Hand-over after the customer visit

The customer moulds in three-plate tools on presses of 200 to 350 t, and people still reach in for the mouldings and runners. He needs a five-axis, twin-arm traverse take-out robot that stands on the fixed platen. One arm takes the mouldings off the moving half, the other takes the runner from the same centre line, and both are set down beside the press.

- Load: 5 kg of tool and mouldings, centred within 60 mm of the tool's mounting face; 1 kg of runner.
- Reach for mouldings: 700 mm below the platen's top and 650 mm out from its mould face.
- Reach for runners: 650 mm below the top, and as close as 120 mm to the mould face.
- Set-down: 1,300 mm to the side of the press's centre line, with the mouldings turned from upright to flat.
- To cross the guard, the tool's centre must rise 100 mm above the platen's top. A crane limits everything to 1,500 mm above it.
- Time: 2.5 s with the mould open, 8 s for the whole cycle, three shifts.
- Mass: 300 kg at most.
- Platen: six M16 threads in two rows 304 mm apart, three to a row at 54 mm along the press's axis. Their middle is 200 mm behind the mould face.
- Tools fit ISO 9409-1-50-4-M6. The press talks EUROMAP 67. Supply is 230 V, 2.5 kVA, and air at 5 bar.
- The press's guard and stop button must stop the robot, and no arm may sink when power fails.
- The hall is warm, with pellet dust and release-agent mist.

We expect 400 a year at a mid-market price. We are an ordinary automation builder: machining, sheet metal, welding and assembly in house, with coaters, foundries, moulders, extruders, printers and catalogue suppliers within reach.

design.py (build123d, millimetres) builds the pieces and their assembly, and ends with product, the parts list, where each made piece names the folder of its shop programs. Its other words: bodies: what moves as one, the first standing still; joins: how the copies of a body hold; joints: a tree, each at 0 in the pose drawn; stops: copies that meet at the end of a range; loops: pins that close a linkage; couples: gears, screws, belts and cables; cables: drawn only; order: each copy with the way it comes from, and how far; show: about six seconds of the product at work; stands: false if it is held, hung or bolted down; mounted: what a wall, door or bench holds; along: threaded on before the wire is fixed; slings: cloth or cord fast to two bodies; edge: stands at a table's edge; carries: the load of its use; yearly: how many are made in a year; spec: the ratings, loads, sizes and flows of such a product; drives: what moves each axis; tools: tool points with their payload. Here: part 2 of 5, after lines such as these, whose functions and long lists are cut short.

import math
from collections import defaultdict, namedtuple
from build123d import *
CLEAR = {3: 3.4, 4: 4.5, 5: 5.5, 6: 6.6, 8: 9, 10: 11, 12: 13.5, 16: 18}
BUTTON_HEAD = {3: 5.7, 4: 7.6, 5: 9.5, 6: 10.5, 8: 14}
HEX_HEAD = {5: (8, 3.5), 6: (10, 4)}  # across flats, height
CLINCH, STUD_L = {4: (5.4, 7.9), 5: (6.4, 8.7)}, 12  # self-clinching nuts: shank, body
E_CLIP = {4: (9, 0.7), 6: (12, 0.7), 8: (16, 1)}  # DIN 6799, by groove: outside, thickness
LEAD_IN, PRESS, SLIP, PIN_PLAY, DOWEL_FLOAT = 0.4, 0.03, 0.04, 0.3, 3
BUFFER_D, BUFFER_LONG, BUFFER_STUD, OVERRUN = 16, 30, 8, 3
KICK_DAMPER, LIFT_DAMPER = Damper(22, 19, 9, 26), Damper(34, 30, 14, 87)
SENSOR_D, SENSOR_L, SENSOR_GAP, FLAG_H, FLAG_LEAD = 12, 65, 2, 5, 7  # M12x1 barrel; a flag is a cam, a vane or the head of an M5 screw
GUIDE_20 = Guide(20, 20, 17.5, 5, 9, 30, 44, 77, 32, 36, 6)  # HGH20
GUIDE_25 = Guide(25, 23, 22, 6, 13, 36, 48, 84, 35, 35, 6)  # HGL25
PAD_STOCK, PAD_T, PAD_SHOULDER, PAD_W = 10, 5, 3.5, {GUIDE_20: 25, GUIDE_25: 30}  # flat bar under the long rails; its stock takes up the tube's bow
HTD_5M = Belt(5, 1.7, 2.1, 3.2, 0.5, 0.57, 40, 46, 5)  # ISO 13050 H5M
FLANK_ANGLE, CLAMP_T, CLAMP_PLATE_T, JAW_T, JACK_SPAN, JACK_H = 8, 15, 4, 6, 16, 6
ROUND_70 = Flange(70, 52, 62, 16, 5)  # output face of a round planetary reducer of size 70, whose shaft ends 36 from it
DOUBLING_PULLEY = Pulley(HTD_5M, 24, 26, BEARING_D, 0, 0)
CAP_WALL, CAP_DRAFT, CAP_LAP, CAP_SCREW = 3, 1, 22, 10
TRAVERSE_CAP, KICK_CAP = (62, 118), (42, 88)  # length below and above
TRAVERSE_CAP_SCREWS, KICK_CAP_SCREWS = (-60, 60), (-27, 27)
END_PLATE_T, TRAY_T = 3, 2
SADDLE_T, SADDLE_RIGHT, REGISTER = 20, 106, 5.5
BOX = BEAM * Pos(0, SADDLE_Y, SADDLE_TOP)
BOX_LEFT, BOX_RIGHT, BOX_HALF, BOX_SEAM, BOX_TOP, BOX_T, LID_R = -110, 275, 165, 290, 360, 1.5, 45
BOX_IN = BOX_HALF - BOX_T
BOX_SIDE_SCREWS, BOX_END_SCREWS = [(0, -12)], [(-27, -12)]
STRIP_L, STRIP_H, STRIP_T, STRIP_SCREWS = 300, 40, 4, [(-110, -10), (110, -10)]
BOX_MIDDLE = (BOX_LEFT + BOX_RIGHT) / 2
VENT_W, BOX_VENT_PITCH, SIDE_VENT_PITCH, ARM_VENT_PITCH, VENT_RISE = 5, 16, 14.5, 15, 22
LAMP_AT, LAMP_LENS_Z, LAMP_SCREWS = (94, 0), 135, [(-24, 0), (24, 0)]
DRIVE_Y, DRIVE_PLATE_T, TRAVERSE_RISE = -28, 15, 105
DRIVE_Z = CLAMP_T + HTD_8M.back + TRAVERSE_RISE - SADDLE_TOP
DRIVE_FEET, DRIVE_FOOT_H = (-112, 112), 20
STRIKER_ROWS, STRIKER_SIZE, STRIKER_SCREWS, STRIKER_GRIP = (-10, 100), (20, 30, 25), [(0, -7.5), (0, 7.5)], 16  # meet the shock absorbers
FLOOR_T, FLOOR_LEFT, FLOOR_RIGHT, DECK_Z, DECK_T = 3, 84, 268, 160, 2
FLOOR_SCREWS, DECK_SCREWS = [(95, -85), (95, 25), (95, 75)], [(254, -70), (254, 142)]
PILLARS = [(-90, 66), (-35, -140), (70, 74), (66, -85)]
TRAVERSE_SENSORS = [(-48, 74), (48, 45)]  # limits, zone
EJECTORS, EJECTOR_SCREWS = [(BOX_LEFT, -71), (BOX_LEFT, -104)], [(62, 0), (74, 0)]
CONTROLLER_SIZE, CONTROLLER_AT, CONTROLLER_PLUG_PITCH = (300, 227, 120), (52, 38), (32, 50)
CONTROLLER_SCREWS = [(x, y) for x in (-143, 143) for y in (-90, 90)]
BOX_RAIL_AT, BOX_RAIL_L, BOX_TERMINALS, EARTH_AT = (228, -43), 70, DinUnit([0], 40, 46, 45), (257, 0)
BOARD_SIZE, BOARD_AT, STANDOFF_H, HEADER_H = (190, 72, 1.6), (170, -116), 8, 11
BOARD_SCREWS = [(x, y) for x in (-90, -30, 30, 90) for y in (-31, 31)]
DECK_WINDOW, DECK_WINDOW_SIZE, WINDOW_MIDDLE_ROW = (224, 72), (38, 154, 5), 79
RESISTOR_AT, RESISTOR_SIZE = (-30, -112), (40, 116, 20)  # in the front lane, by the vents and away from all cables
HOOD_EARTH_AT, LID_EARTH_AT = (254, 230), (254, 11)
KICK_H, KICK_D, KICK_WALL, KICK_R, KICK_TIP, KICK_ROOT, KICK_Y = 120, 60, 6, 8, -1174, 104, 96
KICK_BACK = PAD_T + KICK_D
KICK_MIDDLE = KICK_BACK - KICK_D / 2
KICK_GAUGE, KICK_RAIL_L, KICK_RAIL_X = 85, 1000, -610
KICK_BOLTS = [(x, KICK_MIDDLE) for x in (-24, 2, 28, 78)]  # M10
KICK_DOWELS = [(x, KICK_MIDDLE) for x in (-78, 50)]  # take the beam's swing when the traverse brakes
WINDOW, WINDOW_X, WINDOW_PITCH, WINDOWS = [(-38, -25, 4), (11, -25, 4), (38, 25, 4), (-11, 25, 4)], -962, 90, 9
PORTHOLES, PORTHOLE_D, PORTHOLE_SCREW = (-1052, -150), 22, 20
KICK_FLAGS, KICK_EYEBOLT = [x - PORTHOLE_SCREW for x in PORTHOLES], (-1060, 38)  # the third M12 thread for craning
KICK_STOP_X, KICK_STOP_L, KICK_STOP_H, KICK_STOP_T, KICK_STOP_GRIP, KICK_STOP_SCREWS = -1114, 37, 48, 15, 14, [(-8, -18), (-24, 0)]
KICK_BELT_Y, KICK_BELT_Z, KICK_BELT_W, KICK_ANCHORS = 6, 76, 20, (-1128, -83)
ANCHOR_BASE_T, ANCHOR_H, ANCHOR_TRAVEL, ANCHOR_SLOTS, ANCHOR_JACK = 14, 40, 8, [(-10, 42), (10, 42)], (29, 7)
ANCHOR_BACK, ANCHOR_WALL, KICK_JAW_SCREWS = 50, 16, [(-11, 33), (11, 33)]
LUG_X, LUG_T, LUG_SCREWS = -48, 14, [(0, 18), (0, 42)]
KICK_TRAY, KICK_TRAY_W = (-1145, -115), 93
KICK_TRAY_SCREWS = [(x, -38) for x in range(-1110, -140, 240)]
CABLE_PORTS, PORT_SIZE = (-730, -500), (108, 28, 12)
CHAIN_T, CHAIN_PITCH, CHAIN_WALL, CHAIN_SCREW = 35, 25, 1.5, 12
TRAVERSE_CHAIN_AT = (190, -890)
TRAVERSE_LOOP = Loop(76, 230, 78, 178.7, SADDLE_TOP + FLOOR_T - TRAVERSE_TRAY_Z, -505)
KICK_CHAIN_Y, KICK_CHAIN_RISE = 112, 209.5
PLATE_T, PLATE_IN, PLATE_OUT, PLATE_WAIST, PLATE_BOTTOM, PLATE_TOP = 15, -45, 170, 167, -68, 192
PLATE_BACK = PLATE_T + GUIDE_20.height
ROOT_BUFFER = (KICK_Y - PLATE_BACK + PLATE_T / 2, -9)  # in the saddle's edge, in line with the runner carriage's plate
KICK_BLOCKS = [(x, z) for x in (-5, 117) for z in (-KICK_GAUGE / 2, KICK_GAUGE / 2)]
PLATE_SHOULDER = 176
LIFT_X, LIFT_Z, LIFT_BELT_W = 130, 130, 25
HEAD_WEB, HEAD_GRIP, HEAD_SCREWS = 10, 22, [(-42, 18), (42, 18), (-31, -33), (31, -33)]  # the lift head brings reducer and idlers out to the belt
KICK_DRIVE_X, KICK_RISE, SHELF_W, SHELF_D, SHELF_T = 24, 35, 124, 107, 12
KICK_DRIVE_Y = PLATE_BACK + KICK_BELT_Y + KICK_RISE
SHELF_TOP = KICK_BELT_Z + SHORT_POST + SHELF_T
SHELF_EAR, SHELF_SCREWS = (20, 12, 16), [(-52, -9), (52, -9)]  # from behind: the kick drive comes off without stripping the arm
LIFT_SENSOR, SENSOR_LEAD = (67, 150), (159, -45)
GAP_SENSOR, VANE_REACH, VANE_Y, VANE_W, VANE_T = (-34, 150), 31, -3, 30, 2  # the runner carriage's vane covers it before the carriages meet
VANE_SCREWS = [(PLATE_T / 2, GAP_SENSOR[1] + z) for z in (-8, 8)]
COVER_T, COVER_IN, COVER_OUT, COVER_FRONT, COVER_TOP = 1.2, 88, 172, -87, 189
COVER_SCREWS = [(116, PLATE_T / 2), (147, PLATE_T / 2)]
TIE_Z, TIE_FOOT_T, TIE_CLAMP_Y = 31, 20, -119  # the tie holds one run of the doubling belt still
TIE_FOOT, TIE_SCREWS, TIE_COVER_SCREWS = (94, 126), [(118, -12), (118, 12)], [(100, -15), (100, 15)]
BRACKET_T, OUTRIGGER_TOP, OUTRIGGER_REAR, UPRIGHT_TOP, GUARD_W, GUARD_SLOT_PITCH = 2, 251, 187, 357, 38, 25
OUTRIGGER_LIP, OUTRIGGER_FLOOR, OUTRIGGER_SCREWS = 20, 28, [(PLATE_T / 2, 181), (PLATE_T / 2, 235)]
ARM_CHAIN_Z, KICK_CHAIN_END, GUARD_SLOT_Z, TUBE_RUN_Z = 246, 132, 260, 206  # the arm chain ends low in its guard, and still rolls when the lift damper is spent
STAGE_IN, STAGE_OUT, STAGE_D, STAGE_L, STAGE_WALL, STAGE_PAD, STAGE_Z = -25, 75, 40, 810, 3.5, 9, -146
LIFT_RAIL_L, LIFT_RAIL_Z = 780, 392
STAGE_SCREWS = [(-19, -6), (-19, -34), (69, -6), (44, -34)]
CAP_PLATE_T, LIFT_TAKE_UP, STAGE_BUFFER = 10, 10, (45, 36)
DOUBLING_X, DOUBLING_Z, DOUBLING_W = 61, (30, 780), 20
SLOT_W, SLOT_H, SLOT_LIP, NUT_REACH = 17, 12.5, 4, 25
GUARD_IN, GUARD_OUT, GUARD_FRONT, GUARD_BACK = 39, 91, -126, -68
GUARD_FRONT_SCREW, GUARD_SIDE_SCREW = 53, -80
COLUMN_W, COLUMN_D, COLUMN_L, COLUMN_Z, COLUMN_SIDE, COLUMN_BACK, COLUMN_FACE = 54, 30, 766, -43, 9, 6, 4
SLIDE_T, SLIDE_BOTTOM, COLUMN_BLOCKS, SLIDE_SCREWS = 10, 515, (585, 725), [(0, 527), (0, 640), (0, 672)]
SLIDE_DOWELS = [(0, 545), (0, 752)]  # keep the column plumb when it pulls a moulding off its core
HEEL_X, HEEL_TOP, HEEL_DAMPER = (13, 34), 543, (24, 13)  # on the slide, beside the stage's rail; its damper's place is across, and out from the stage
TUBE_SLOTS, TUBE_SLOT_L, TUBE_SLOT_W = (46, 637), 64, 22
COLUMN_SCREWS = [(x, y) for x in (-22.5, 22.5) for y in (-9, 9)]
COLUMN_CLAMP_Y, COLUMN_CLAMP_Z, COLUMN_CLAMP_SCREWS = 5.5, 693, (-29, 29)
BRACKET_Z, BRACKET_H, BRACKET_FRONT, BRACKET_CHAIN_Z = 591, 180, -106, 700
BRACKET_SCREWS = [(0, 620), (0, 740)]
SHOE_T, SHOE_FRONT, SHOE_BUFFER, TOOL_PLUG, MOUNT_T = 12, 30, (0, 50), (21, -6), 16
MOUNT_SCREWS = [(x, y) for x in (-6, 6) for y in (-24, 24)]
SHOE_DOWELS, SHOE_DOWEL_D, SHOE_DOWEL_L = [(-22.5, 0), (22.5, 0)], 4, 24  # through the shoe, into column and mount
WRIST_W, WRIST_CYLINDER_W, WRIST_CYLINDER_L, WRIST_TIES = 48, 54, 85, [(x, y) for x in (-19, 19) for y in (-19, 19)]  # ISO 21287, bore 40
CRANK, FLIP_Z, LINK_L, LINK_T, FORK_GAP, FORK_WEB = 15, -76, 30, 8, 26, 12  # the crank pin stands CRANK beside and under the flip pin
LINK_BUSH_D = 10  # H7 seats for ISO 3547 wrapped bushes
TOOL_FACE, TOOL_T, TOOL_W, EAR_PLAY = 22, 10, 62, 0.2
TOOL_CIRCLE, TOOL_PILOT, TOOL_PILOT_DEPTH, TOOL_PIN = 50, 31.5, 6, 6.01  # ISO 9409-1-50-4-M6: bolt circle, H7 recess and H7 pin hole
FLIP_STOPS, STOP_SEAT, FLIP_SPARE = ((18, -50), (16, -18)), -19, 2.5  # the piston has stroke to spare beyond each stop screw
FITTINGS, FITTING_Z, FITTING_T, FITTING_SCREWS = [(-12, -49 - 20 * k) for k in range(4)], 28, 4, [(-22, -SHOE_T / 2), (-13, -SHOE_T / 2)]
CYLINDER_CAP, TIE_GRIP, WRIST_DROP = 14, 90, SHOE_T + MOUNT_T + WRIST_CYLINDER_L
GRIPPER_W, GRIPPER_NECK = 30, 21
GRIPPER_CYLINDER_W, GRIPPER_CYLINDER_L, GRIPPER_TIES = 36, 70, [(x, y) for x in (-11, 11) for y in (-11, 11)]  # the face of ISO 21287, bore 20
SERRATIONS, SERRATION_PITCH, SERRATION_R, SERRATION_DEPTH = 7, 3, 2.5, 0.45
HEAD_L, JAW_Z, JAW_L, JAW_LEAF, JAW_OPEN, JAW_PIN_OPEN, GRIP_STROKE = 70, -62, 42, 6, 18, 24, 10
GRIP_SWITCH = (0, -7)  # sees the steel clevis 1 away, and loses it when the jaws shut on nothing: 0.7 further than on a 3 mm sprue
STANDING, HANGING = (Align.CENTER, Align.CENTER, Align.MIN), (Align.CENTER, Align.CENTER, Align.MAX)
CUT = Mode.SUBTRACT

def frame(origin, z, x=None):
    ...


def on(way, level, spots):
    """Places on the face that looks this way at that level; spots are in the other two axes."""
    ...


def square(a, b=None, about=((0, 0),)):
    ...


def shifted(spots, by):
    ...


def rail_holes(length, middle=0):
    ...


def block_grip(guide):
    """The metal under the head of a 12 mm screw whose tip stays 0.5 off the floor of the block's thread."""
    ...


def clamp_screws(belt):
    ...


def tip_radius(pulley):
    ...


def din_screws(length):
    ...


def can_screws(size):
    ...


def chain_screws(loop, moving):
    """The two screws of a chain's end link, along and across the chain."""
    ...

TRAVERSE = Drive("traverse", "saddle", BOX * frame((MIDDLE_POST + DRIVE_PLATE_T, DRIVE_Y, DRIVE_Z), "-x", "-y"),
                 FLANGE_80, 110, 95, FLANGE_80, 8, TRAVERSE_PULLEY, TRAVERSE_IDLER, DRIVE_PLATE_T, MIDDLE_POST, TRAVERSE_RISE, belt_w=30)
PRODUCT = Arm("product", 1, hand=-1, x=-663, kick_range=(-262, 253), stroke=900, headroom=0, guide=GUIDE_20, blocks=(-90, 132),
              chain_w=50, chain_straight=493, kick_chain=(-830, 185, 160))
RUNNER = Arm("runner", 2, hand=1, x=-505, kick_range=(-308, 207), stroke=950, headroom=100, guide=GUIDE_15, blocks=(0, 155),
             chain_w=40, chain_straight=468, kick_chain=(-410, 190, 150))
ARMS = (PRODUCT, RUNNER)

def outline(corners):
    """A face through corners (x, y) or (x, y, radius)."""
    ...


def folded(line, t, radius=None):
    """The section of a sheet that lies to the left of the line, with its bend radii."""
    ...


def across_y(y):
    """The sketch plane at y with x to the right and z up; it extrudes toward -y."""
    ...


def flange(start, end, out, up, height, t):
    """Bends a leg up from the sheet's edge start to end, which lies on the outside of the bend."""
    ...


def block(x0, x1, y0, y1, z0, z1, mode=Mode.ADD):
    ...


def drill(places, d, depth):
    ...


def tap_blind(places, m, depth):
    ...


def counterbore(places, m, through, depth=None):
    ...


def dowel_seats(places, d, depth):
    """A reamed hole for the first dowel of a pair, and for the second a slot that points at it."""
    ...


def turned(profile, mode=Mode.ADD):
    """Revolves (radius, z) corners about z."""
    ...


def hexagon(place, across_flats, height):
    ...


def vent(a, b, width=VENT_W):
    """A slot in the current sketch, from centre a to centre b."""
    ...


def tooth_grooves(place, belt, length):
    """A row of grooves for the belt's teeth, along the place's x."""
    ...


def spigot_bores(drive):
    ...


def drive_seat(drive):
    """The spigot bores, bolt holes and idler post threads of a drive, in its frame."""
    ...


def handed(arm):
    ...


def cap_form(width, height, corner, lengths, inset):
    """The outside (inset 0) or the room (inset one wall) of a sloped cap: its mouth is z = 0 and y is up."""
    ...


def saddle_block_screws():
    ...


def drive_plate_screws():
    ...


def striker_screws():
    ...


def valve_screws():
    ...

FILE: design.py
def make_saddle():
    left = BOX_LEFT + BOX_T
    with BuildPart() as saddle:
        block(left, SADDLE_RIGHT, -BOX_IN, BOX_IN, -SADDLE_T, 0)
        fillet(saddle.edges().filter_by(Axis.Z), 4)
        block(left, SADDLE_RIGHT, KICK_Y - 1, BOX_IN, -REGISTER, 0, CUT)  # the kick beam's seat
        with BuildSketch():
            with Locations((-1, DRIVE_Y)):
                RectangleRounded(40, 250, 9)  # the idlers reach down to the belt here
            with Locations((19, DRIVE_Y)):
                RectangleRounded(38, 206, 8.5)  # and the drive plate here
        extrude(amount=-SADDLE_T, mode=CUT)
        counterbore(on("+z", 0, saddle_block_screws()), 6, SADDLE_T, SADDLE_T - block_grip(GUIDE_25))
        drill(on("+z", 0, drive_plate_screws()), 8, SADDLE_T)
        tap_blind(on("-z", -SADDLE_T, striker_screws()), 6, 10.5)
        drill(on("+z", 0, shifted(KICK_BOLTS, (0, KICK_Y))), 10, SADDLE_T)
        drill(on("+z", 0, shifted(KICK_DOWELS, (0, KICK_Y))), 10 - PRESS, SADDLE_T)
        drill(on("+z", 0, TRAVERSE_SENSORS), SENSOR_D, SADDLE_T)
        tap_blind(on("+z", 0, PILLARS), 6, 12)
        tap_blind(on("-x", left, [ROOT_BUFFER]), 6, 10)
        tap_blind(on("+z", 0, FLOOR_SCREWS), 5, 10)
        tap_blind(on("+z", 0, valve_screws()), 4, 10)
        tap_blind(on("-x", left, BOX_SIDE_SCREWS) + on("-y", -BOX_IN, BOX_END_SCREWS) + on("+y", BOX_IN, BOX_END_SCREWS), 4, 10)
    return saddle.part


def make_striker():
    with BuildPart() as striker:
        Box(*STRIKER_SIZE, align=HANGING)
        counterbore(on("-z", -STRIKER_SIZE[2], STRIKER_SCREWS), 6, STRIKER_SIZE[2], STRIKER_SIZE[2] - STRIKER_GRIP)
    return striker.part


def make_drive_plate():
    """Screwed down from above, so that the drive lifts out with its idlers."""
    with BuildPart() as plate:
        with BuildSketch():
            half = [(94, 0.5 - SADDLE_T, 6), (94, 0, 6.5), (120, 0), (120, DRIVE_FOOT_H), (96, DRIVE_FOOT_H, 7), (44, DRIVE_Z + 44, 12)]
            add(outline([(side * c[0], c[1] - DRIVE_Z, *c[2:]) for side in (1, -1) for c in half[::side]]))
        extrude(amount=DRIVE_PLATE_T)
        drive_seat(TRAVERSE)
        drill(on("-y", -DRIVE_Z, [(x, DRIVE_PLATE_T / 2) for x in DRIVE_FEET]), CLEAR[8], DRIVE_FOOT_H)
    return plate.part


def traverse_chain_screws():
    return [(TRAVERSE_CHAIN_AT[0] + across, TRAVERSE_CHAIN_AT[1] - along - BOX.position.Y) for along, across in chain_screws(TRAVERSE_LOOP, 1)]


def make_box_floor():
    with BuildPart() as floor:
        with BuildSketch(Plane.XZ):
            add(folded([(FLOOR_LEFT, 0), (FLOOR_RIGHT, 0), (FLOOR_RIGHT, DECK_Z), (FLOOR_RIGHT - 22, DECK_Z)], FLOOR_T))
        extrude(amount=BOX_IN - 3, both=True)
        block(FLOOR_LEFT, SADDLE_RIGHT + 1, KICK_Y - 5, BOX_IN, 0, FLOOR_T, CUT)
        with BuildSketch(Plane.YZ.offset(FLOOR_RIGHT)):
            with Locations((DRIVE_Y, 70)):
                RectangleRounded(130, 112, 12)  # the traverse servo comes out here
        extrude(amount=-FLOOR_T, mode=CUT)
        drill(on("+z", FLOOR_T, FLOOR_SCREWS + traverse_chain_screws()), CLEAR[5], FLOOR_T)
        drill(on("+z", DECK_Z, DECK_SCREWS), CLINCH[5][0], FLOOR_T)
    return floor.part


def deck_threads():
    """Of the terminals' rail and the braking resistor, which lie across."""
    return [shifted([spot[::-1] for spot in spots], at) for spots, at in ((din_screws(BOX_RAIL_L), BOX_RAIL_AT), (can_screws(RESISTOR_SIZE), RESISTOR_AT))]


def deck_nuts():
    return sum(deck_threads(), shifted(CONTROLLER_SCREWS, CONTROLLER_AT))


def make_electrics_deck():
    half = BOX_IN - 6
    with BuildPart() as deck:
        with BuildSketch(Plane.YZ.offset(BOX_LEFT + 5)):
            add(folded([(-half, 16), (-half, -DECK_T), (half, -DECK_T), (half, 16)], DECK_T))
        extrude(amount=FLOOR_RIGHT - BOX_LEFT - 5)
        with BuildSketch():
            with Locations(DECK_WINDOW):
                RectangleRounded(*DECK_WINDOW_SIZE)
        extrude(amount=-DECK_T, mode=CUT)
        drill(on("+z", 0, PILLARS + DECK_SCREWS), CLEAR[6], DECK_T)
        drill(on("+z", 0, deck_nuts()), CLINCH[4][0], DECK_T)
        drill(on("+z", 0, [EARTH_AT]), 4, DECK_T)
        drill(on("+z", 0, shifted(BOARD_SCREWS, BOARD_AT)), 4.2, DECK_T)
    return deck.part


def make_box_front():
    with BuildPart() as front:
        with BuildSketch(Plane.XY.offset(-SADDLE_T)):
            add(folded([(BOX_LEFT, BOX_IN), (BOX_LEFT, -BOX_HALF), (BOX_RIGHT, -BOX_HALF)], BOX_T))
        extrude(amount=SADDLE_T + BOX_SEAM)
        with BuildSketch(Plane.YZ.offset(BOX_LEFT)):
            beam_top, belt = KICK_H - REGISTER + 2, KICK_Y + KICK_BELT_Y
            add(outline([(76, 6, 2), (ROOT_BUFFER[0] - 15, 6, 2), (ROOT_BUFFER[0] - 15, -30), (BOX_HALF, -30), (BOX_HALF, beam_top), (belt + 4, beam_top),
                         (belt + 4, beam_top + 27, 2), (belt - 8, beam_top + 27, 2), (belt - 8, beam_top), (76, beam_top, 2)]))
            with Locations(((EJECTORS[0][1] + EJECTORS[1][1]) / 2, 0)):
                RectangleRounded(67, 108, 2)
                with Locations((0, 66)):
                    SlotOverall(67, 2)  # the slit over the pressure switches
            for k in range(18):
                vent((132 - k * SIDE_VENT_PITCH, 172), (112 - k * SIDE_VENT_PITCH, 206))
        extrude(amount=BOX_T, mode=CUT)
        with BuildSketch(across_y(-BOX_HALF)):
            add(outline([(93, -30), (BOX_RIGHT + 1, -30), (BOX_RIGHT + 1, -2), (240, -2), (240, 42, 2), (132, 42, 2), (132, -2), (93, -2, 2)]))
            for k in range(22):  # an upper and a lower row that share three long slots
                x, low, high = -82 + k * BOX_VENT_PITCH, VENT_RISE * (k >= 9), VENT_RISE * (k <= 11)
                vent((x - low, 98 - low), (x + high, 98 + high))
        extrude(amount=-BOX_T, mode=CUT)
        drill(on("-x", BOX_LEFT, BOX_SIDE_SCREWS) + on("-y", -BOX_HALF, BOX_END_SCREWS), CLEAR[4], BOX_T)
    return front.part


def make_box_back():
    with BuildPart() as back:
        with BuildSketch(Plane.XY.offset(-SADDLE_T)):
            add(folded([(BOX_RIGHT, -BOX_IN), (BOX_RIGHT, BOX_HALF), (BOX_LEFT, BOX_HALF)], BOX_T))
        extrude(amount=SADDLE_T + BOX_SEAM)
        block(93, BOX_RIGHT, -BOX_HALF, BOX_HALF, -SADDLE_T, -2, CUT)
        with BuildSketch(Plane.YZ.offset(BOX_RIGHT)):
            for k in range(18):
                vent((132 - k * SIDE_VENT_PITCH, 222), (112 - k * SIDE_VENT_PITCH, 256))
        extrude(amount=-BOX_T, mode=CUT)
        drill(on("+y", BOX_HALF, BOX_END_SCREWS + shifted(STRIP_SCREWS, (BOX_MIDDLE, BOX_SEAM))), CLEAR[4], BOX_T)
        drill(on("+y", BOX_HALF, [HOOD_EARTH_AT]), 4, BOX_T)
    return back.part


def make_box_lid():
    height = BOX_TOP - BOX_SEAM
    with BuildPart() as lid:
        with BuildSketch(Plane.YZ.offset(BOX_LEFT + BOX_T)):
            add(folded([(BOX_HALF, 0), (BOX_HALF, height), (-BOX_HALF, height), (-BOX_HALF, 0)], BOX_T, LID_R - BOX_T))
        extrude(amount=BOX_RIGHT - BOX_LEFT - 2 * BOX_T)
        drill(on("+z", height, shifted(LAMP_SCREWS, LAMP_AT)), CLEAR[4], BOX_T)
        drill(on("+z", height, [LAMP_AT]), 14, BOX_T)
        drill(on("+y", BOX_HALF, [LID_EARTH_AT]), 4, BOX_T)
    return lid.part


def make_lid_cheek():
    height = BOX_TOP - BOX_SEAM
    with BuildPart() as cheek:
        with BuildSketch(Plane.YZ):
            add(outline([(BOX_HALF, 0), (BOX_HALF, height, LID_R), (-BOX_HALF, height, LID_R), (-BOX_HALF, 0)]))
        extrude(amount=BOX_T)
    return cheek.part


def make_lid_strip():
    with BuildPart() as strip:
        with BuildSketch(Plane.XZ):
            RectangleRounded(STRIP_L, STRIP_H, 4)
        extrude(amount=STRIP_T)
        drill(on("+y", 0, STRIP_SCREWS), 4, STRIP_T)
    return strip.part


# ---- Kick beam
def kick_rail_screws():
    return [(x, side * KICK_GAUGE / 2) for side in (-1, 1) for x in rail_holes(KICK_RAIL_L, KICK_RAIL_X)]


def kick_anchor_screws():
    """The belt draws the ends of the tip anchor's slots against its screws; the root anchor hangs on its jack screw."""
    return [spot for x in (KICK_ANCHORS[0] - ANCHOR_TRAVEL / 2, KICK_ANCHORS[1]) for spot in shifted(ANCHOR_SLOTS, (x, 0))]


def jack_lug_screws():
    return shifted(LUG_SCREWS, (LUG_X, 0))


def kick_cap_screws():
    return [(KICK_TIP + CAP_LAP - CAP_SCREW, z) for z in KICK_CAP_SCREWS]


def make_kick_beam():
    face = PAD_T
    with BuildPart() as beam:
        with BuildSketch(Plane.YZ.offset(KICK_TIP)):
            with Locations((KICK_MIDDLE, 0)):
                RectangleRounded(KICK_D, KICK_H, KICK_R)
                RectangleRounded(KICK_D - 2 * KICK_WALL, KICK_H - 2 * KICK_WALL, KICK_R - KICK_WALL, mode=CUT)
        extrude(amount=KICK_ROOT - KICK_TIP)
        with BuildSketch(across_y(face)):
            with Locations(*[(WINDOW_X + k * WINDOW_PITCH, 0) for k in range(WINDOWS)]):
                add(outline(WINDOW))
        extrude(amount=-KICK_WALL, mode=CUT)
        with BuildSketch(across_y(KICK_BACK)):
            with Locations(*[(x, 0) for x in CABLE_PORTS]):
                RectangleRounded(*PORT_SIZE)
        extrude(amount=KICK_WALL, mode=CUT)
        drill(on("-y", face, [(x, 0) for x in PORTHOLES]), PORTHOLE_D, KICK_WALL)
        drill(on("-y", face, [(x + side * PORTHOLE_SCREW, 0) for x in PORTHOLES for side in (-1, 1)]), 5, KICK_WALL)
        drill(on("-y", face, kick_rail_screws() + kick_cap_screws()), 5, KICK_WALL)
        drill(on("-y", face, shifted(KICK_STOP_SCREWS, (KICK_STOP_X, KICK_GAUGE / 2))), 8, KICK_WALL)
        drill(on("+z", KICK_H / 2, kick_anchor_screws() + jack_lug_screws()), 6, KICK_WALL)
        drill(on("+z", KICK_H / 2, [KICK_EYEBOLT]), 12, KICK_WALL)
        drill(on("+y", KICK_BACK, KICK_TRAY_SCREWS), 5, KICK_WALL)
        drill(on("+z", KICK_H / 2, KICK_BOLTS), 19, KICK_WALL)  # the way in for the bolts below
        drill(on("-z", -KICK_H / 2, KICK_BOLTS), CLEAR[10], KICK_WALL)
        dowel_seats(on("-z", -KICK_H / 2, KICK_DOWELS), 10, KICK_WALL)
    return beam.part


def make_kick_cap():
    with BuildPart() as cap:
        add(cap_form(KICK_D, KICK_H, KICK_R, KICK_CAP, 0))
        add(cap_form(KICK_D, KICK_H, KICK_R, KICK_CAP, CAP_WALL), mode=CUT)
        drill(on("+x", KICK_D / 2 + 5, [(y, CAP_SCREW) for y in KICK_CAP_SCREWS]), CLEAR[5], 6)
    return cap.part


def make_kick_stop():
    """The origin is on its face, in line with the upper rail's seat."""
    half = GUIDE_20.rail_w / 2
    with BuildPart() as stop:
        with BuildSketch(across_y(PAD_T)):  # the toe takes a second screw, far from the heel
            add(outline([(0, half), (-KICK_STOP_L, half, 2), (-KICK_STOP_L, -half, 2), (-KICK_STOP_T, -26, 4), (0, -26, 4)]))
        extrude(amount=KICK_STOP_GRIP)
        block(-KICK_STOP_T, 0, -KICK_STOP_H, 0, -half, half)
        drill(on("+y", PAD_T, KICK_STOP_SCREWS), CLEAR[8], KICK_STOP_GRIP)
        drill(on("+x", 0, [(PLATE_T / 2 - PLATE_BACK, 0)]), 6, KICK_STOP_T)
    return stop.part


def make_kick_anchor():
    """Holds an end of the kick belt; the rebate takes the belt's back."""
    face, ledge = KICK_BELT_Y - HTD_5M.back, KICK_BELT_Z - KICK_H / 2 + KICK_BELT_W / 2 + 1
    with BuildPart() as anchor:
        block(-HTD_5M.clamp_l / 2, HTD_5M.clamp_l / 2, KICK_BELT_Y, ANCHOR_BACK, 0, ANCHOR_BASE_T)
        block(-HTD_5M.clamp_l / 2, HTD_5M.clamp_l / 2, KICK_BELT_Y, ANCHOR_WALL, 0, ANCHOR_H)
        block(-HTD_5M.clamp_l / 2, HTD_5M.clamp_l / 2, face, ANCHOR_WALL, ledge, ANCHOR_H)
        with BuildSketch():
            with Locations(*ANCHOR_SLOTS):
                SlotCenterToCenter(ANCHOR_TRAVEL, CLEAR[6])
        extrude(amount=ANCHOR_BASE_T, mode=CUT)
        drill(on("-y", face, KICK_JAW_SCREWS), 5, ANCHOR_WALL - face)
        tap_blind(on("+x", HTD_5M.clamp_l / 2, [ANCHOR_JACK]), 6, 18)
    return anchor.part


def make_kick_jaw():
    low = KICK_BELT_Z - KICK_H / 2 - KICK_BELT_W / 2
    with BuildPart() as jaw:
        block(-HTD_5M.clamp_l / 2, HTD_5M.clamp_l / 2, -JAW_T, 0, low - 4, ANCHOR_H)
        tooth_grooves(frame((0, 0, low + KICK_BELT_W / 2), "+y"), HTD_5M, KICK_BELT_W)
        drill(on("+y", 0, KICK_JAW_SCREWS), CLEAR[5], JAW_T)
    return jaw.part


def make_jack_lug():
    with BuildPart() as lug:
        block(-LUG_T / 2, LUG_T / 2, KICK_BELT_Y, ANCHOR_BACK, 0, ANCHOR_BASE_T)
        drill(on("+z", ANCHOR_BASE_T, LUG_SCREWS), CLEAR[6], ANCHOR_BASE_T)
        drill(on("+x", LUG_T / 2, [ANCHOR_JACK]), CLEAR[6], LUG_T)
    return lug.part


def make_kick_tray():
    floor = -CHAIN_T / 2 - TRAY_T
    with BuildPart() as tray:
        with BuildSketch(Plane.YZ.offset(KICK_TRAY[0])):
            add(folded([(TRAY_T, floor - 28), (TRAY_T, floor), (KICK_TRAY_W, floor), (KICK_TRAY_W, floor + 22)], TRAY_T))
        extrude(amount=KICK_TRAY[1] - KICK_TRAY[0])
        spots = [(a.kick_chain.position.X + a.hand * along, KICK_CHAIN_Y - KICK_BACK + across) for a in ARMS for along, across in chain_screws(a.kick_loop, 0)]
        drill(on("-z", floor, spots), CLEAR[5], TRAY_T)
        drill(on("+y", TRAY_T, KICK_TRAY_SCREWS), CLEAR[6], TRAY_T)
    return tray.part


# ---- Kick carriages
def kick_block_screws():
    return square(GUIDE_20.along, GUIDE_20.across, KICK_BLOCKS)


def block_screws(guide, heights):
    return square(guide.across, guide.along, [(0, z) for z in heights])


def shelf_screws():
    return [(KICK_DRIVE_X + x, SHELF_TOP - z) for x, z in SHELF_SCREWS]


def make_carriage_plate(arm):
    anvil = STAGE_Z + STAGE_L + arm.lift_range[0] - LIFT_DAMPER.length - OVERRUN  # the stage's damper lands here
    tip, ear = arm.blocks[0] - 30, OUTRIGGER_TOP - 5
    heel = STAGE_Z + arm.lift_range[1] + LIFT_DAMPER.length + OVERRUN  # the product stage's lower damper rises against a step in the tongue
    tongue = [(-24, PLATE_BOTTOM, 9), (-24, tip, 4), (18, tip, 4), (28, heel, 7), (62, heel, 4), (62, PLATE_BOTTOM, 9)] if tip < PLATE_BOTTOM else []
    with BuildPart() as plate:
        with BuildSketch(Plane.XZ):
            add(outline([(PLATE_IN, PLATE_BOTTOM, 3), *tongue, (PLATE_WAIST, PLATE_BOTTOM, 3),
                         (PLATE_WAIST, 68, 9), (PLATE_OUT, 83, 9), (PLATE_OUT, ear, 3), (PLATE_OUT - 12, ear, 3), (PLATE_OUT - 12, PLATE_TOP, 7),
                         (90, PLATE_TOP, 9), (68, anvil, 9), (22, anvil, 9), (0, PLATE_SHOULDER, 9), (PLATE_IN, PLATE_SHOULDER, 3)]))
            with Locations((56, 0)):
                RectangleRounded(40, 96, 12, mode=CUT)
        extrude(amount=-PLATE_T)
        counterbore(on("-y", 0, kick_block_screws()), GUIDE_20.screw, PLATE_T, PLATE_T - block_grip(GUIDE_20))
        counterbore(on("+y", PLATE_T, block_screws(arm.guide, arm.blocks)), arm.guide.screw, PLATE_T, PLATE_T - block_grip(arm.guide))
        drill(on("-y", 0, [(LIFT_X, LIFT_Z)]), ROUND_70.size + 1, PLATE_T)
        drill(on("-y", 0, shifted(TIE_SCREWS, (0, TIE_Z)) + shelf_screws() + [(LIFT_X + out, LIFT_Z + along) for along, out in HEAD_SCREWS]), 6, PLATE_T)
        drill(on("-y", 0, arm.sensors), SENSOR_D, PLATE_T)
        tap_blind(on("+x", PLATE_OUT, OUTRIGGER_SCREWS), 5, 12)
        tap_blind(on("-z", PLATE_BOTTOM, COVER_SCREWS), 4, 10)
        if arm is RUNNER:
            tap_blind(on("-x", PLATE_IN, [(PLATE_T / 2, 0)]), 6, 10)
            tap_blind(on("-x", PLATE_IN, VANE_SCREWS), 4, 10)
        handed(arm)
    return plate.part


def make_kick_shelf():
    edge = PLATE_T - KICK_DRIVE_Y
    with BuildPart() as shelf:
        with BuildSketch():
            add(outline([(-SHELF_W / 2, edge), (SHELF_W / 2, edge), (SHELF_W / 2, edge + SHELF_D, 22), (-SHELF_W / 2, edge + SHELF_D, 22)]))
        extrude(amount=SHELF_T)
        drive_seat(PRODUCT.kick)
        with Locations(*[(x, edge + SHELF_EAR[1] / 2) for x, _ in SHELF_SCREWS]):
            Box(*SHELF_EAR, align=HANGING)
        drill(on("-y", edge, SHELF_SCREWS), CLEAR[6], SHELF_EAR[1])
    return shelf.part


def make_lift_head(arm):
    """In its drive's frame. The reducer comes through the carriage plate into the pocket."""
    drive, sole = arm.lift, HEAD_WEB - arm.head_t
    with BuildPart() as head:
        with BuildSketch(Plane.XY.offset(sole)):
            half = [(69, -41, 24), (69, 2, 12), (36, 39.5, 12)]
            add(outline(half + [(-x, y, r) for x, y, r in half[::-1]]))
        extrude(amount=arm.head_t)
        drill([Pos()], ROUND_70.size + 1, -sole)
        spigot_bores(drive)
        drill(on("+z", HEAD_WEB, drive.face_bolts), CLEAR[ROUND_70.screw], HEAD_WEB)
        tap_blind(on("+z", HEAD_WEB, drive.idlers), 8, 20)
        counterbore(on("+z", HEAD_WEB, HEAD_SCREWS), 6, arm.head_t, arm.head_t - HEAD_GRIP)
    return head.part


def make_gap_vane():
    with BuildPart() as vane:
        with BuildSketch(Plane.XY.offset(GAP_SENSOR[1])):
            add(folded([(PLATE_IN - VANE_REACH, VANE_Y - VANE_T), (PLATE_IN, VANE_Y - VANE_T), (PLATE_IN, PLATE_T)], VANE_T))
        extrude(amount=VANE_W / 2, both=True)
        drill(on("+x", PLATE_IN, VANE_SCREWS), CLEAR[4], VANE_T)
    return vane.part


def make_belt_tie():
    run, nose, front = DOUBLING_X + tip_radius(DOUBLING_PULLEY), TIE_CLAMP_Y - 24, COVER_FRONT + COVER_T
    face, (inner, outer) = frame((run, TIE_CLAMP_Y, 0), "+x", "+z"), TIE_FOOT
    with BuildPart() as tie:
        with BuildSketch():
            add(outline([(inner, 0), (outer, 0), (outer, -TIE_FOOT_T), (106, -TIE_FOOT_T, 6.5), (106, front, 2), (run, front, 6.5), (run, nose), (66, nose, 3), (66, -73, 3), (inner, -73, 6.5)]))
        extrude(amount=HTD_5M.clamp_l / 2, both=True)
        tooth_grooves(face, HTD_5M, DOUBLING_W + 3)
        drill([face * Pos(*spot) for spot in clamp_screws(HTD_5M)], 5, run - 66)
        drill(on("+y", 0, TIE_SCREWS), CLEAR[6], TIE_FOOT_T)
        tap_blind(on("-y", front, TIE_COVER_SCREWS), 4, 10)
    return tie.part

def make_carriage_cover(arm):
    bend, low = 2 * COVER_T, PLATE_BOTTOM + COVER_T
    with BuildPart() as cover:
        block(COVER_IN, COVER_OUT - bend, COVER_FRONT, COVER_FRONT + COVER_T, low, COVER_TOP)
        flange((COVER_OUT - bend, COVER_FRONT, low), (COVER_OUT - bend, COVER_FRONT, COVER_TOP), (1, 0, 0), (0, 1, 0), -COVER_FRONT - 8, COVER_T)
        flange((COVER_IN + 16, COVER_FRONT, low), (COVER_OUT - 17, COVER_FRONT, low), (0, 0, -1), (0, 1, 0), PLATE_T - COVER_FRONT, COVER_T)
        with BuildSketch(across_y(COVER_FRONT)):
            for corner, inward in ((COVER_TOP - 15, -1), (PLATE_BOTTOM + 13, 1)):
                for k in range(3):
                    leg = 16 + k * ARM_VENT_PITCH
                    vent((150, corner + inward * leg), (150 - leg, corner))
        extrude(amount=-COVER_T, mode=CUT)
        drill(on("-y", COVER_FRONT, shifted(TIE_COVER_SCREWS[1:], (0, TIE_Z))) + on("+z", PLATE_BOTTOM, COVER_SCREWS), CLEAR[4], COVER_T)
        handed(arm)
    return cover.part


def guard_slots(x, z, count, angle):
    """The slanted windows of a chain guard, in the current sketch."""
    with Locations(*[(x, z + k * GUARD_SLOT_PITCH) for k in range(count)]):
        RectangleRounded(20, 11, 3, rotation=angle)


def make_outrigger(arm):
    """Carries the kick chain's moving end, the tubes, and the arm chain's fixed end."""
    bend, x, inward, top = 2 * BRACKET_T, PLATE_OUT + BRACKET_T, (-1, 0, 0), OUTRIGGER_TOP - 2 * BRACKET_T
    front, floor, roof, knee = arm.front + bend, PLATE_TOP + bend, KICK_CHAIN_RISE + CHAIN_T / 2 + bend, 32
    with BuildPart() as outrigger:
        with BuildSketch(Plane.YZ.offset(PLATE_OUT)):
            add(outline([(OUTRIGGER_REAR, top), (front + 60, top), (front + 60, top - 4, 2), (front + 56, top - 4, 2),
                         (front + 56, UPRIGHT_TOP, 2), (front, UPRIGHT_TOP), (front, floor + knee),
                         (front + knee, floor), (-10, floor), (-10, floor + 4, 2), (-6, floor + 4, 2), (-6, 171, 2), (70, 171, 2), (70, 187, 2), (86, 187, 2),
                         (86, roof + 4, 2), (90, roof + 4, 2), (90, roof), (OUTRIGGER_REAR, roof)]))
        extrude(amount=BRACKET_T)
        flange((x, front, floor + knee + 2), (x, front, UPRIGHT_TOP), (0, -1, 0), inward, GUARD_W, BRACKET_T)
        flange((x, front + 1, floor + knee - 1), (x, front + knee - 1, floor + 1), (0, -1, -1), inward, GUARD_W, BRACKET_T)
        flange((x, front + knee + 2, floor), (x, -10, floor), (0, 0, -1), inward, OUTRIGGER_FLOOR, BRACKET_T)
        flange((x, 90, roof), (x, OUTRIGGER_REAR, roof), (0, 0, -1), inward, GUARD_W, BRACKET_T)
        flange((x, front + 60, top), (x, OUTRIGGER_REAR, top), (0, 0, 1), inward, OUTRIGGER_LIP, BRACKET_T)  # stiffens it sideways
        with BuildSketch(across_y(arm.front)):
            guard_slots(x - 20, GUARD_SLOT_Z, 4, 45)
            with Locations((x - GUARD_W, UPRIGHT_TOP)):
                Rectangle(22, 22, rotation=45)
        extrude(amount=-BRACKET_T, mode=CUT)
        with BuildSketch(Plane.YZ.offset(PLATE_OUT)):
            for z, half in ((294, 5), (312, 12), (330, 5)):
                vent((front + 27 - half, z - half), (front + 27 + half, z + half))
        extrude(amount=BRACKET_T, mode=CUT)
        drill(on("+x", x, OUTRIGGER_SCREWS + [(arm.chain_y + across, ARM_CHAIN_Z + along) for along, across in chain_screws(arm.loop, 0)]), CLEAR[5], BRACKET_T)
        drill(on("-z", roof - bend, [(KICK_CHAIN_END + along, PLATE_BACK + KICK_CHAIN_Y + across) for along, across in chain_screws(arm.kick_loop, 0)]), CLEAR[5], BRACKET_T)
        drill(on("-z", PLATE_TOP, [SENSOR_LEAD]), 9, BRACKET_T)
        handed(arm)
    return outrigger.part


# ---- Middle stages
def stage_section():
    """Two cells, a pad under each rail, and a T-slot for the doubling pulleys."""
    back, front, left, right = -STAGE_WALL, STAGE_WALL - STAGE_D, STAGE_IN + STAGE_WALL, STAGE_OUT - STAGE_WALL
    slot_roof = SLOT_LIP + SLOT_H + STAGE_WALL - STAGE_D
    half = [(24, back), (12, back), (9, -STAGE_PAD), (-12, -STAGE_PAD), (-15, -12), (left, -12)]
    cells = (half + [(x, -STAGE_D - y) for x, y in half[::-1]],
             [(27.5, back), (63, back), (63, -12), (right, -12), (right, slot_roof), (49, slot_roof), (49, -28), (38, -28), (38, front), (27.5, front)])
    with BuildSketch() as section:
        with Locations(((STAGE_IN + STAGE_OUT) / 2, -STAGE_D / 2)):
            RectangleRounded(STAGE_OUT - STAGE_IN, STAGE_D, 2)
        for cell in cells:
            add(outline([(x, y, 1.5) for x, y in cell]), mode=CUT)
        with Locations((DOUBLING_X, SLOT_LIP + SLOT_H / 2 - STAGE_D)):
            RectangleRounded(SLOT_W, SLOT_H, 0.5, mode=CUT)
        with Locations((DOUBLING_X, -STAGE_D)):
            Rectangle(8.5, 2 * SLOT_LIP + 2, mode=CUT)
        with Locations((STAGE_IN, -11), (STAGE_IN, -29)):
            Circle(0.8, mode=CUT)
    return section.sketch


def lift_rail_screws():
    return [(0, z) for z in rail_holes(LIFT_RAIL_L, LIFT_RAIL_Z)]


def make_stage(arm):
    with BuildPart() as stage:
        extrude(stage_section(), STAGE_L)
        drill(on("+y", 0, lift_rail_screws()) + on("-y", -STAGE_D, lift_rail_screws()), arm.guide.screw, STAGE_PAD)
        drill(on("+y", 0, arm.flag), 5, 12)
        tap_blind(on("-z", 0, STAGE_SCREWS) + on("+z", STAGE_L, STAGE_SCREWS), 6, 17)
        handed(arm)
    return stage.part


def lift_jack_screws():
    return [(STAGE_OUT + JACK_H, (side * JACK_SPAN - STAGE_D) / 2) for side in (-1, 1)]


def make_stage_end_plate():
    """One piece for both ends of both stages; z = 0 is its middle plane."""
    edge, side, front = STAGE_OUT + 12, GUARD_OUT - COVER_T, GUARD_FRONT + COVER_T
    with BuildPart() as plate:
        with BuildSketch():
            add(outline([(STAGE_IN, 0, 2), (STAGE_IN, -58, 4), (GUARD_IN + 4, -58, 7), (GUARD_IN + 4, front, 2), (side, front, 2), (side, GUARD_BACK, 7), (edge, -60, 7), (edge, 0, 2),
                         (STAGE_BUFFER[0] + 16, STAGE_BUFFER[1] + 16, 14), (STAGE_BUFFER[0] - 16, STAGE_BUFFER[1] + 16, 14)]))  # the tab for the damper is as wide as the plate at its root
        extrude(amount=CAP_PLATE_T / 2, both=True)
        drill(on("+z", CAP_PLATE_T / 2, [(DOUBLING_X, SLOT_LIP + 5 - STAGE_D)]), CLEAR[5], CAP_PLATE_T)
        drill(on("+z", CAP_PLATE_T / 2, STAGE_SCREWS + lift_jack_screws()), CLEAR[6], CAP_PLATE_T)
        drill(on("+z", CAP_PLATE_T / 2, [STAGE_BUFFER]), 6, CAP_PLATE_T)
        tap_blind(on("-y", front, [(GUARD_FRONT_SCREW, 0)]) + on("+x", side, [(GUARD_SIDE_SCREW, 0)]), 4, 10)
    return plate.part


def make_tension_nut():
    """Slides in the stage's T-slot under a doubling pulley's post; a jack screw draws it toward the end plate."""
    with BuildPart() as nut:
        block(-10, NUT_REACH, -(SLOT_W - 1) / 2, (SLOT_W - 1) / 2, 1 - SLOT_H, 0)
        drill([Pos()], 8, SLOT_H - 1)
        tap_blind(on("+x", NUT_REACH, [(0, -5)]), 5, 15)
    return nut.part


def arm_cover_screws():
    ends = (-CAP_PLATE_T / 2, STAGE_L + CAP_PLATE_T / 2)
    return [(GUARD_FRONT_SCREW, z) for z in ends], [(GUARD_SIDE_SCREW, z) for z in ends]


def make_arm_cover(arm):
    front, side = arm_cover_screws()
    rows = [(z + way * k * ARM_VENT_PITCH, way * VENT_RISE) for z, way in ((20, 1), (STAGE_L - 20, -1)) for k in range(9)]
    with BuildPart() as cover:
        with BuildSketch(Plane.XY.offset(-CAP_PLATE_T - 1)):
            add(folded([(GUARD_IN, GUARD_FRONT + 10), (GUARD_IN, GUARD_FRONT), (GUARD_OUT, GUARD_FRONT), (GUARD_OUT, GUARD_BACK)], COVER_T))
        extrude(amount=STAGE_L + 2 * CAP_PLATE_T + 2)
        with BuildSketch(across_y(GUARD_FRONT)):
            for z, rise in rows:
                vent((GUARD_OUT - 13, z), (GUARD_OUT - 13 - VENT_RISE, z + rise))
        extrude(amount=-COVER_T, mode=CUT)
        with BuildSketch(Plane.YZ.offset(GUARD_OUT)):
            for z, rise in rows:
                vent((GUARD_FRONT + 13, z), (GUARD_FRONT + 13 + VENT_RISE, z + rise))
        extrude(amount=-COVER_T, mode=CUT)
        drill(on("-y", GUARD_FRONT, front) + on("+x", GUARD_OUT, side), CLEAR[4], COVER_T)
        handed(arm)
    return cover.part


# ---- Columns
def column_section():
    with BuildSketch() as section:
        RectangleRounded(COLUMN_W, COLUMN_D, 3)
        with Locations((0, (COLUMN_FACE - COLUMN_BACK) / 2)):
            RectangleRounded(COLUMN_W - 2 * COLUMN_SIDE, COLUMN_D - COLUMN_FACE - COLUMN_BACK, 3, mode=CUT)
    return section.sketch


def shoe_dowel_holes(way):
    drill(on(way, 0, SHOE_DOWELS), SHOE_DOWEL_D + 0.1, (SHOE_DOWEL_L - SHOE_T) / 2 + 2)


def make_column():
    """One piece for both arms: either side takes the chain bracket or the belt block."""
    sides = BRACKET_SCREWS + [(0, COLUMN_CLAMP_Z + z) for z in COLUMN_CLAMP_SCREWS]
    with BuildPart() as column:
        extrude(column_section(), COLUMN_L)
        with BuildSketch(across_y(-COLUMN_D / 2)):
            with Locations(*[(0, z) for z in TUBE_SLOTS]):
                SlotOverall(TUBE_SLOT_L, TUBE_SLOT_W, rotation=90)
        extrude(amount=-COLUMN_FACE, mode=CUT)
        drill(on("+y", COLUMN_D / 2, SLIDE_SCREWS), 5, COLUMN_BACK)
        dowel_seats(on("+y", COLUMN_D / 2, SLIDE_DOWELS), 6, COLUMN_BACK)
        drill(on("+x", COLUMN_W / 2, sides) + on("-x", -COLUMN_W / 2, sides), 5, COLUMN_SIDE)
        tap_blind(on("-z", 0, COLUMN_SCREWS), 5, 12)
        shoe_dowel_holes("-z")
    return column.part


def heel_seat(arm):
    """Of the column's own damper, in the slide's frame: it meets the lower end plate together with the stage's damper."""
    across, out = HEEL_DAMPER
    return "-z", KICK_DAMPER.length + OVERRUN - COLUMN_Z - arm.lift_range[0], [(across, SLIDE_T + arm.guide.height - out)]


def make_column_slide(arm):
    guide = arm.guide
    with BuildPart() as slide:
        block(-COLUMN_W / 2, COLUMN_W / 2, 0, SLIDE_T, SLIDE_BOTTOM, COLUMN_L)
        fillet(slide.edges().filter_by(Axis.Y), 3)
        block(*HEEL_X, SLIDE_T, SLIDE_T + guide.height - 4, heel_seat(arm)[1], HEEL_TOP)
        counterbore(on("-y", 0, block_screws(guide, COLUMN_BLOCKS)), guide.screw, SLIDE_T)
        counterbore(on("+y", SLIDE_T, SLIDE_SCREWS), 5, SLIDE_T)
        drill(on("-y", 0, SLIDE_DOWELS), 6 - PRESS, SLIDE_T)
        tap_blind(on(*heel_seat(arm)), 6, 10)
        handed(arm)
    return slide.part


def belt_block_t():
    return DOUBLING_X - tip_radius(DOUBLING_PULLEY) - HTD_5M.back - COLUMN_W / 2


def make_belt_block():
    """Stands on the column's side, under the back of the doubling belt; x runs along the belt."""
    with BuildPart() as part:
        with BuildSketch():
            RectangleRounded(74, HTD_5M.clamp_w, 3)
        extrude(amount=belt_block_t())
        drill(on("-z", 0, clamp_screws(HTD_5M)), 5, belt_block_t())
        counterbore(on("+z", belt_block_t(), [(x, side * COLUMN_CLAMP_Y) for x in COLUMN_CLAMP_SCREWS for side in (-1, 1)]), 5, belt_block_t())
    return part.part


def make_belt_jaw():
    with BuildPart() as jaw:
        Box(HTD_5M.clamp_l, HTD_5M.clamp_w, JAW_T, align=STANDING)
        tooth_grooves(frame((0, 0, 0), "-z"), HTD_5M, DOUBLING_W + 5)
        drill(on("-z", 0, clamp_screws(HTD_5M)), CLEAR[5], JAW_T)
    return jaw.part


def make_chain_bracket(arm):
    x, top = -COLUMN_W / 2 - BRACKET_T, BRACKET_Z + BRACKET_H
    chain = [(BRACKET_FRONT + arm.chain_y - arm.front + across, BRACKET_CHAIN_Z + along - drop) for along, across in chain_screws(arm.loop, 0) for drop in (0, 60)]
    with BuildPart() as bracket:
        with BuildSketch(Plane.XY.offset(BRACKET_Z)):
            add(folded([(x, COLUMN_D / 2), (x, BRACKET_FRONT), (x + GUARD_W, BRACKET_FRONT)], BRACKET_T))
        extrude(amount=BRACKET_H)
        with BuildSketch(across_y(BRACKET_FRONT)):
            guard_slots(x + 20, BRACKET_Z + 28, 6, 45 * arm.hand)
            with Locations((x + GUARD_W, BRACKET_Z), (x + GUARD_W, top)):
                Rectangle(20, 20, rotation=45)
        extrude(amount=-BRACKET_T, mode=CUT)
        drill(on("-x", x, BRACKET_SCREWS + chain), CLEAR[5], BRACKET_T)
        handed(arm)
    return bracket.part


def make_column_shoe(arm):
    """The product arm's shoe has a heel for the buffer that ends its rise."""
    with BuildPart() as shoe:
        block(-COLUMN_W / 2 - 3, COLUMN_W / 2 + 3, -SHOE_FRONT, SHOE_BUFFER[1] + 10 if arm is PRODUCT else SHOE_FRONT, -SHOE_T, 0)
        fillet(shoe.edges().filter_by(Axis.Z), 4)
        counterbore(on("-z", -SHOE_T, COLUMN_SCREWS), 5, SHOE_T)
        drill(on("+z", 0, MOUNT_SCREWS), CLEAR[5], SHOE_T)
        if arm is PRODUCT:
            drill(on("+z", 0, [SHOE_BUFFER]), 6, SHOE_T)
            tap_blind(on("-y", -SHOE_FRONT, FITTING_SCREWS), 4, 10)
        drill(on("+z", 0, SHOE_DOWELS), SHOE_DOWEL_D - PRESS, SHOE_T)
        tap_blind(on("-y", -SHOE_FRONT, [TOOL_PLUG]), 4, 10)
    return shoe.part


# ---- Flip wrist
def make_wrist_mount():
    with BuildPart() as mount:
        with BuildSketch():
            RectangleRounded(COLUMN_W, 58, 4)
        extrude(amount=-MOUNT_T)
        drill(on("+z", 0, MOUNT_SCREWS), 5, MOUNT_T)
        counterbore(on("+z", 0, WRIST_TIES), 5, MOUNT_T, MOUNT_T + WRIST_CYLINDER_L - TIE_GRIP)
        shoe_dowel_holes("+z")
    return mount.part


def make_wrist_fork():
    half, nose, stop = WRIST_W / 2, 10, FLIP_STOPS[0][1]
    with BuildPart() as fork:
        with BuildSketch(Plane.XZ):  # the crank pin swings up into the notch
            add(outline([(-CRANK - nose, 0), (-CRANK - nose, stop + 14), (STOP_SEAT, stop + 8, 6.5), (STOP_SEAT, stop - 8, 6.5), (-CRANK - nose, stop - 14),
                         (-CRANK - nose, FLIP_Z - nose, nose), (nose - CRANK, FLIP_Z - nose, nose), (nose - CRANK, FLIP_Z + 22, 8),
                         (11, FLIP_Z + 22, 8), (11, FLIP_Z), (half, FLIP_Z), (half, 0)]))
        extrude(amount=half, both=True)
        block(-WRIST_W, WRIST_W, -FORK_GAP / 2, FORK_GAP / 2, FLIP_Z - 2 * nose, -FORK_WEB, CUT)
        fillet([e for e in fork.edges().filter_by(Axis.X) if abs(e.center().Z + FORK_WEB) < 0.1], 6.5)
        drill([Pos()], 12.5, FORK_WEB)
        drill(on("-y", -half, [(-CRANK, FLIP_Z)]), 12, WRIST_W)
        tap_blind(on("+z", 0, WRIST_TIES), 5, 12)
        tap_blind(on("-x", STOP_SEAT, FLIP_STOPS[:1]), 5, 10)
        tap_blind(on("-z", FLIP_Z, FLIP_STOPS[1:]), 5, 12)
    return fork.part


def make_tool_bracket():
    """The origin is on the flip pin; the tool face looks toward -x."""
    back, half = TOOL_T - TOOL_FACE, TOOL_W / 2
    with BuildPart() as bracket:
        with BuildSketch(Plane.XZ):
            add(outline([(-TOOL_FACE, half), (-TOOL_FACE, -half - 3), (CRANK + 9, -half - 3, 3), (CRANK + 9, -9, 8), (4, 11, 10), (back, 11, 8.5), (back, half)]))
        extrude(amount=half, both=True)
        block(back, TOOL_W, -WRIST_W / 2 - EAR_PLAY, WRIST_W / 2 + EAR_PLAY, -TOOL_W, TOOL_W, CUT)
        drill(on("-y", -half, [(0, 0)]), 10, TOOL_W)
        drill(on("-y", -half, [(CRANK, -CRANK)]), 8, TOOL_W)
        drill(on("-x", -TOOL_FACE, square(TOOL_CIRCLE / math.sqrt(2))), 6, TOOL_T)
        drill(on("-x", -TOOL_FACE, [(0, 0)]), TOOL_PILOT, TOOL_PILOT_DEPTH)
        drill(on("-x", -TOOL_FACE, [(0, TOOL_CIRCLE / 2)]), TOOL_PIN, TOOL_T)
        drill(on("-x", -TOOL_FACE, [(0, 0), (-TOOL_CIRCLE / 2, 0), (TOOL_CIRCLE / 2, 0), (0, -TOOL_CIRCLE / 2)]), CLEAR[5], TOOL_T)
    return bracket.part


def make_flip_link():
    with BuildPart() as link:
        with BuildSketch(Plane.XZ):
            vent((0, 0), (0, LINK_L), 16)
        extrude(amount=LINK_T / 2, both=True)
        drill(on("-y", -LINK_T / 2, [(0, 0), (0, LINK_L)]), LINK_BUSH_D, LINK_T)
    return link.part


def make_clevis(sizes, pin, thread):
    """Screws onto the piston rod with thread lock. The origin is on the pin, which lies along y."""
    width, across, under, over, gap, throat = sizes
    with BuildPart() as clevis:
        block(-width / 2, width / 2, -across / 2, across / 2, -under, over)
        block(-width, width, -gap / 2, gap / 2, -under, throat, CUT)
        drill(on("-y", -across / 2, [(0, 0)]), pin, across)
        drill([Pos(0, 0, over)], thread, over - throat)
    return clevis.part


def pin_profile(d, grip):
    """A headed pin, from the tip down; the head bears at z = 0."""
    shank, tip = (d - SLIP) / 2, grip + 3.5
    return [(shank - LEAD_IN, tip), (shank, tip - LEAD_IN), (shank, 0), (d / 2 + 2, 0), (d / 2 + 2, -2)]


def make_pin(d, grip):
    profile, groove = pin_profile(d, grip), d - 2
    with BuildPart() as pin:
        turned([(0, profile[0][1]), *profile, (0, profile[-1][1])])
        low, high = grip + PIN_PLAY, grip + PIN_PLAY + E_CLIP[groove][1] + 0.05
        turned([(groove / 2, low), (d, low), (d, high), (groove / 2, high)], CUT)
    return pin.part


def make_fitting_bracket():
    face = -SHOE_FRONT
    with BuildPart() as bracket:
        with BuildSketch(Plane.YZ.offset(FITTINGS[0][0])):
            add(folded([(FITTINGS[-1][1] - 11, FITTING_Z), (face, FITTING_Z), (face, WRIST_DROP + 1)], FITTING_T))
        extrude(amount=15, both=True)
        chamfer(bracket.edges().filter_by(Axis.Z).group_by(Axis.Y)[0], 10)
        drill(on("-z", FITTING_Z, FITTINGS), 12.5, FITTING_T)
        drill(on("+y", face, shifted(FITTING_SCREWS, (0, WRIST_DROP))), CLEAR[4], FITTING_T)
    return bracket.part


# ---- Sprue gripper
def make_gripper_mount():
    with BuildPart() as mount:
        with BuildSketch():
            RectangleRounded(COLUMN_W, 58, 4)
        extrude(amount=-MOUNT_T)
        with BuildSketch():
            RectangleRounded(GRIPPER_CYLINDER_W, GRIPPER_CYLINDER_W, 3)
        extrude(amount=-MOUNT_T - GRIPPER_NECK)
        drill(on("+z", 0, MOUNT_SCREWS), 5, MOUNT_T)
        counterbore(on("+z", 0, GRIPPER_TIES), 4, MOUNT_T + GRIPPER_NECK, MOUNT_T + GRIPPER_NECK + GRIPPER_CYLINDER_L - TIE_GRIP)
        shoe_dowel_holes("+z")
    return mount.part


def make_gripper_head():
    with BuildPart() as head:
        Box(GRIPPER_W, GRIPPER_W, HEAD_L, align=HANGING)
        with BuildSketch(Plane.XZ):
            with Locations((0, -34.5)):
                RectangleRounded(22, 41, 3.5)  # room for the clevis
            with Locations((0, JAW_Z)):
                Rectangle(2 * JAW_LEAF + 0.4, 20)
        extrude(amount=GRIPPER_W, both=True, mode=CUT)
        drill([Pos()], 9, 14)
        drill(on("+x", GRIPPER_W / 2, [(0, JAW_Z)]), 6, GRIPPER_W)
        tap_blind(on("+z", 0, GRIPPER_TIES), 4, 11)
        tap_blind(on("-y", -GRIPPER_W / 2, [GRIP_SWITCH]), 3, 6)
    return head.part


def make_gripper_jaw():
    """Drawn shut, about its pivot; the two jaws cross like scissors, and the rod's pin runs in the slot of each tail."""
    lean = math.radians(JAW_OPEN)
    shut, opened = Vector(0, JAW_PIN_OPEN - GRIP_STROKE), Vector(JAW_PIN_OPEN * math.sin(lean), JAW_PIN_OPEN * math.cos(lean))
    spare = (opened - shut).normalized() * 0.5
    with BuildPart() as jaw:
        with BuildSketch():
            add(outline([(0.1, -JAW_L), (7, -JAW_L, 2), (11, -14, 10), (8, 10, 6), (17.5, 24, 5), (6.5, 31, 5), (-7, 16, 6), (-7, -5, 6), (0.1, -12, 4)]))
            with Locations(*[(0.1 + SERRATION_DEPTH - SERRATION_R, 2.5 + k * SERRATION_PITCH - JAW_L) for k in range(SERRATIONS)]):
                Circle(SERRATION_R, mode=CUT)  # shallow, with sharp crests and no lands: a sprue always seats between two of them
        extrude(amount=JAW_LEAF, both=True)
        block(-20, 20, -17, 40, -JAW_LEAF, 0.05, CUT)
        with BuildSketch():
            vent(tuple(shut - spare)[:2], tuple(opened + spare)[:2], 4.1)
            Circle(3)
        extrude(amount=JAW_LEAF, mode=CUT)
    return jaw.part


def make_relay_board():
    with BuildPart() as board:
        Box(*BOARD_SIZE, align=STANDING)
        drill(on("-z", 0, BOARD_SCREWS), 3.2, BOARD_SIZE[2])
    return board.part


# ---- Bought: fasteners and small parts
def make_screw(standard, m, length):
    with BuildPart() as screw:
        Cylinder(m / 2, length, align=HANGING)
        if standard == "ISO4017":
            hexagon(Pos(), *HEX_HEAD[m])
            return screw.part
        if standard == "ISO4762":
            top, key = m, {3: 2.5, 4: 3, 5: 4, 6: 5, 8: 6, 10: 8, 12: 10}[m]
            Cylinder({3: 5.5, 4: 7, 5: 8.5, 6: 10, 8: 13, 10: 16, 12: 18}[m] / 2, top, align=STANDING)
        else:
            top, key = (0.55 if standard == "ISO7380" else 0.74) * m, 0.6 * m
            turned([(0, 0), (BUTTON_HEAD[m] / 2, 0), (BUTTON_HEAD[m] / 2, 0.12 * m), (0.42 * m, top), (0, top)])
        with BuildSketch(Plane.XY.offset(top)):
            RegularPolygon(key / 2, 6, major_radius=False)
        extrude(amount=-0.4 * m, mode=CUT)
    return screw.part


def make_ring(bore, outside, height):
    with BuildPart() as ring:
        Cylinder(outside / 2, height, align=STANDING)
        Cylinder(bore / 2, height, align=STANDING, mode=CUT)
    return ring.part


def make_nut(m, across_flats, height):
    with BuildPart() as nut:
        hexagon(Pos(), across_flats, height)
        Cylinder(m / 2, height, align=STANDING, mode=CUT)
    return nut.part


def make_e_clip(groove):
    with BuildPart() as clip:
        add(make_ring(groove, *E_CLIP[groove]))
        block(0, 2 * groove, -0.42 * groove, 0.42 * groove, 0, 2, CUT)
    return clip.part


def make_buffer(height):
    with BuildPart() as buffer:
        turned([(0, -BUFFER_STUD), (3, -BUFFER_STUD), (3, 0), (BUFFER_D / 2, 0), (BUFFER_D / 2, height, 2), (0, height)])
    return buffer.part


def make_damper(damper):
    with BuildPart() as barrel:
        turned([(0, -BUFFER_STUD), (3, -BUFFER_STUD), (3, 0), (0.4 * damper.d, 0), (damper.d / 2, 0.4 * damper.length, damper.d / 2),
                (0.3 * damper.d, damper.length, 2), (0, damper.length)])
    return barrel.part
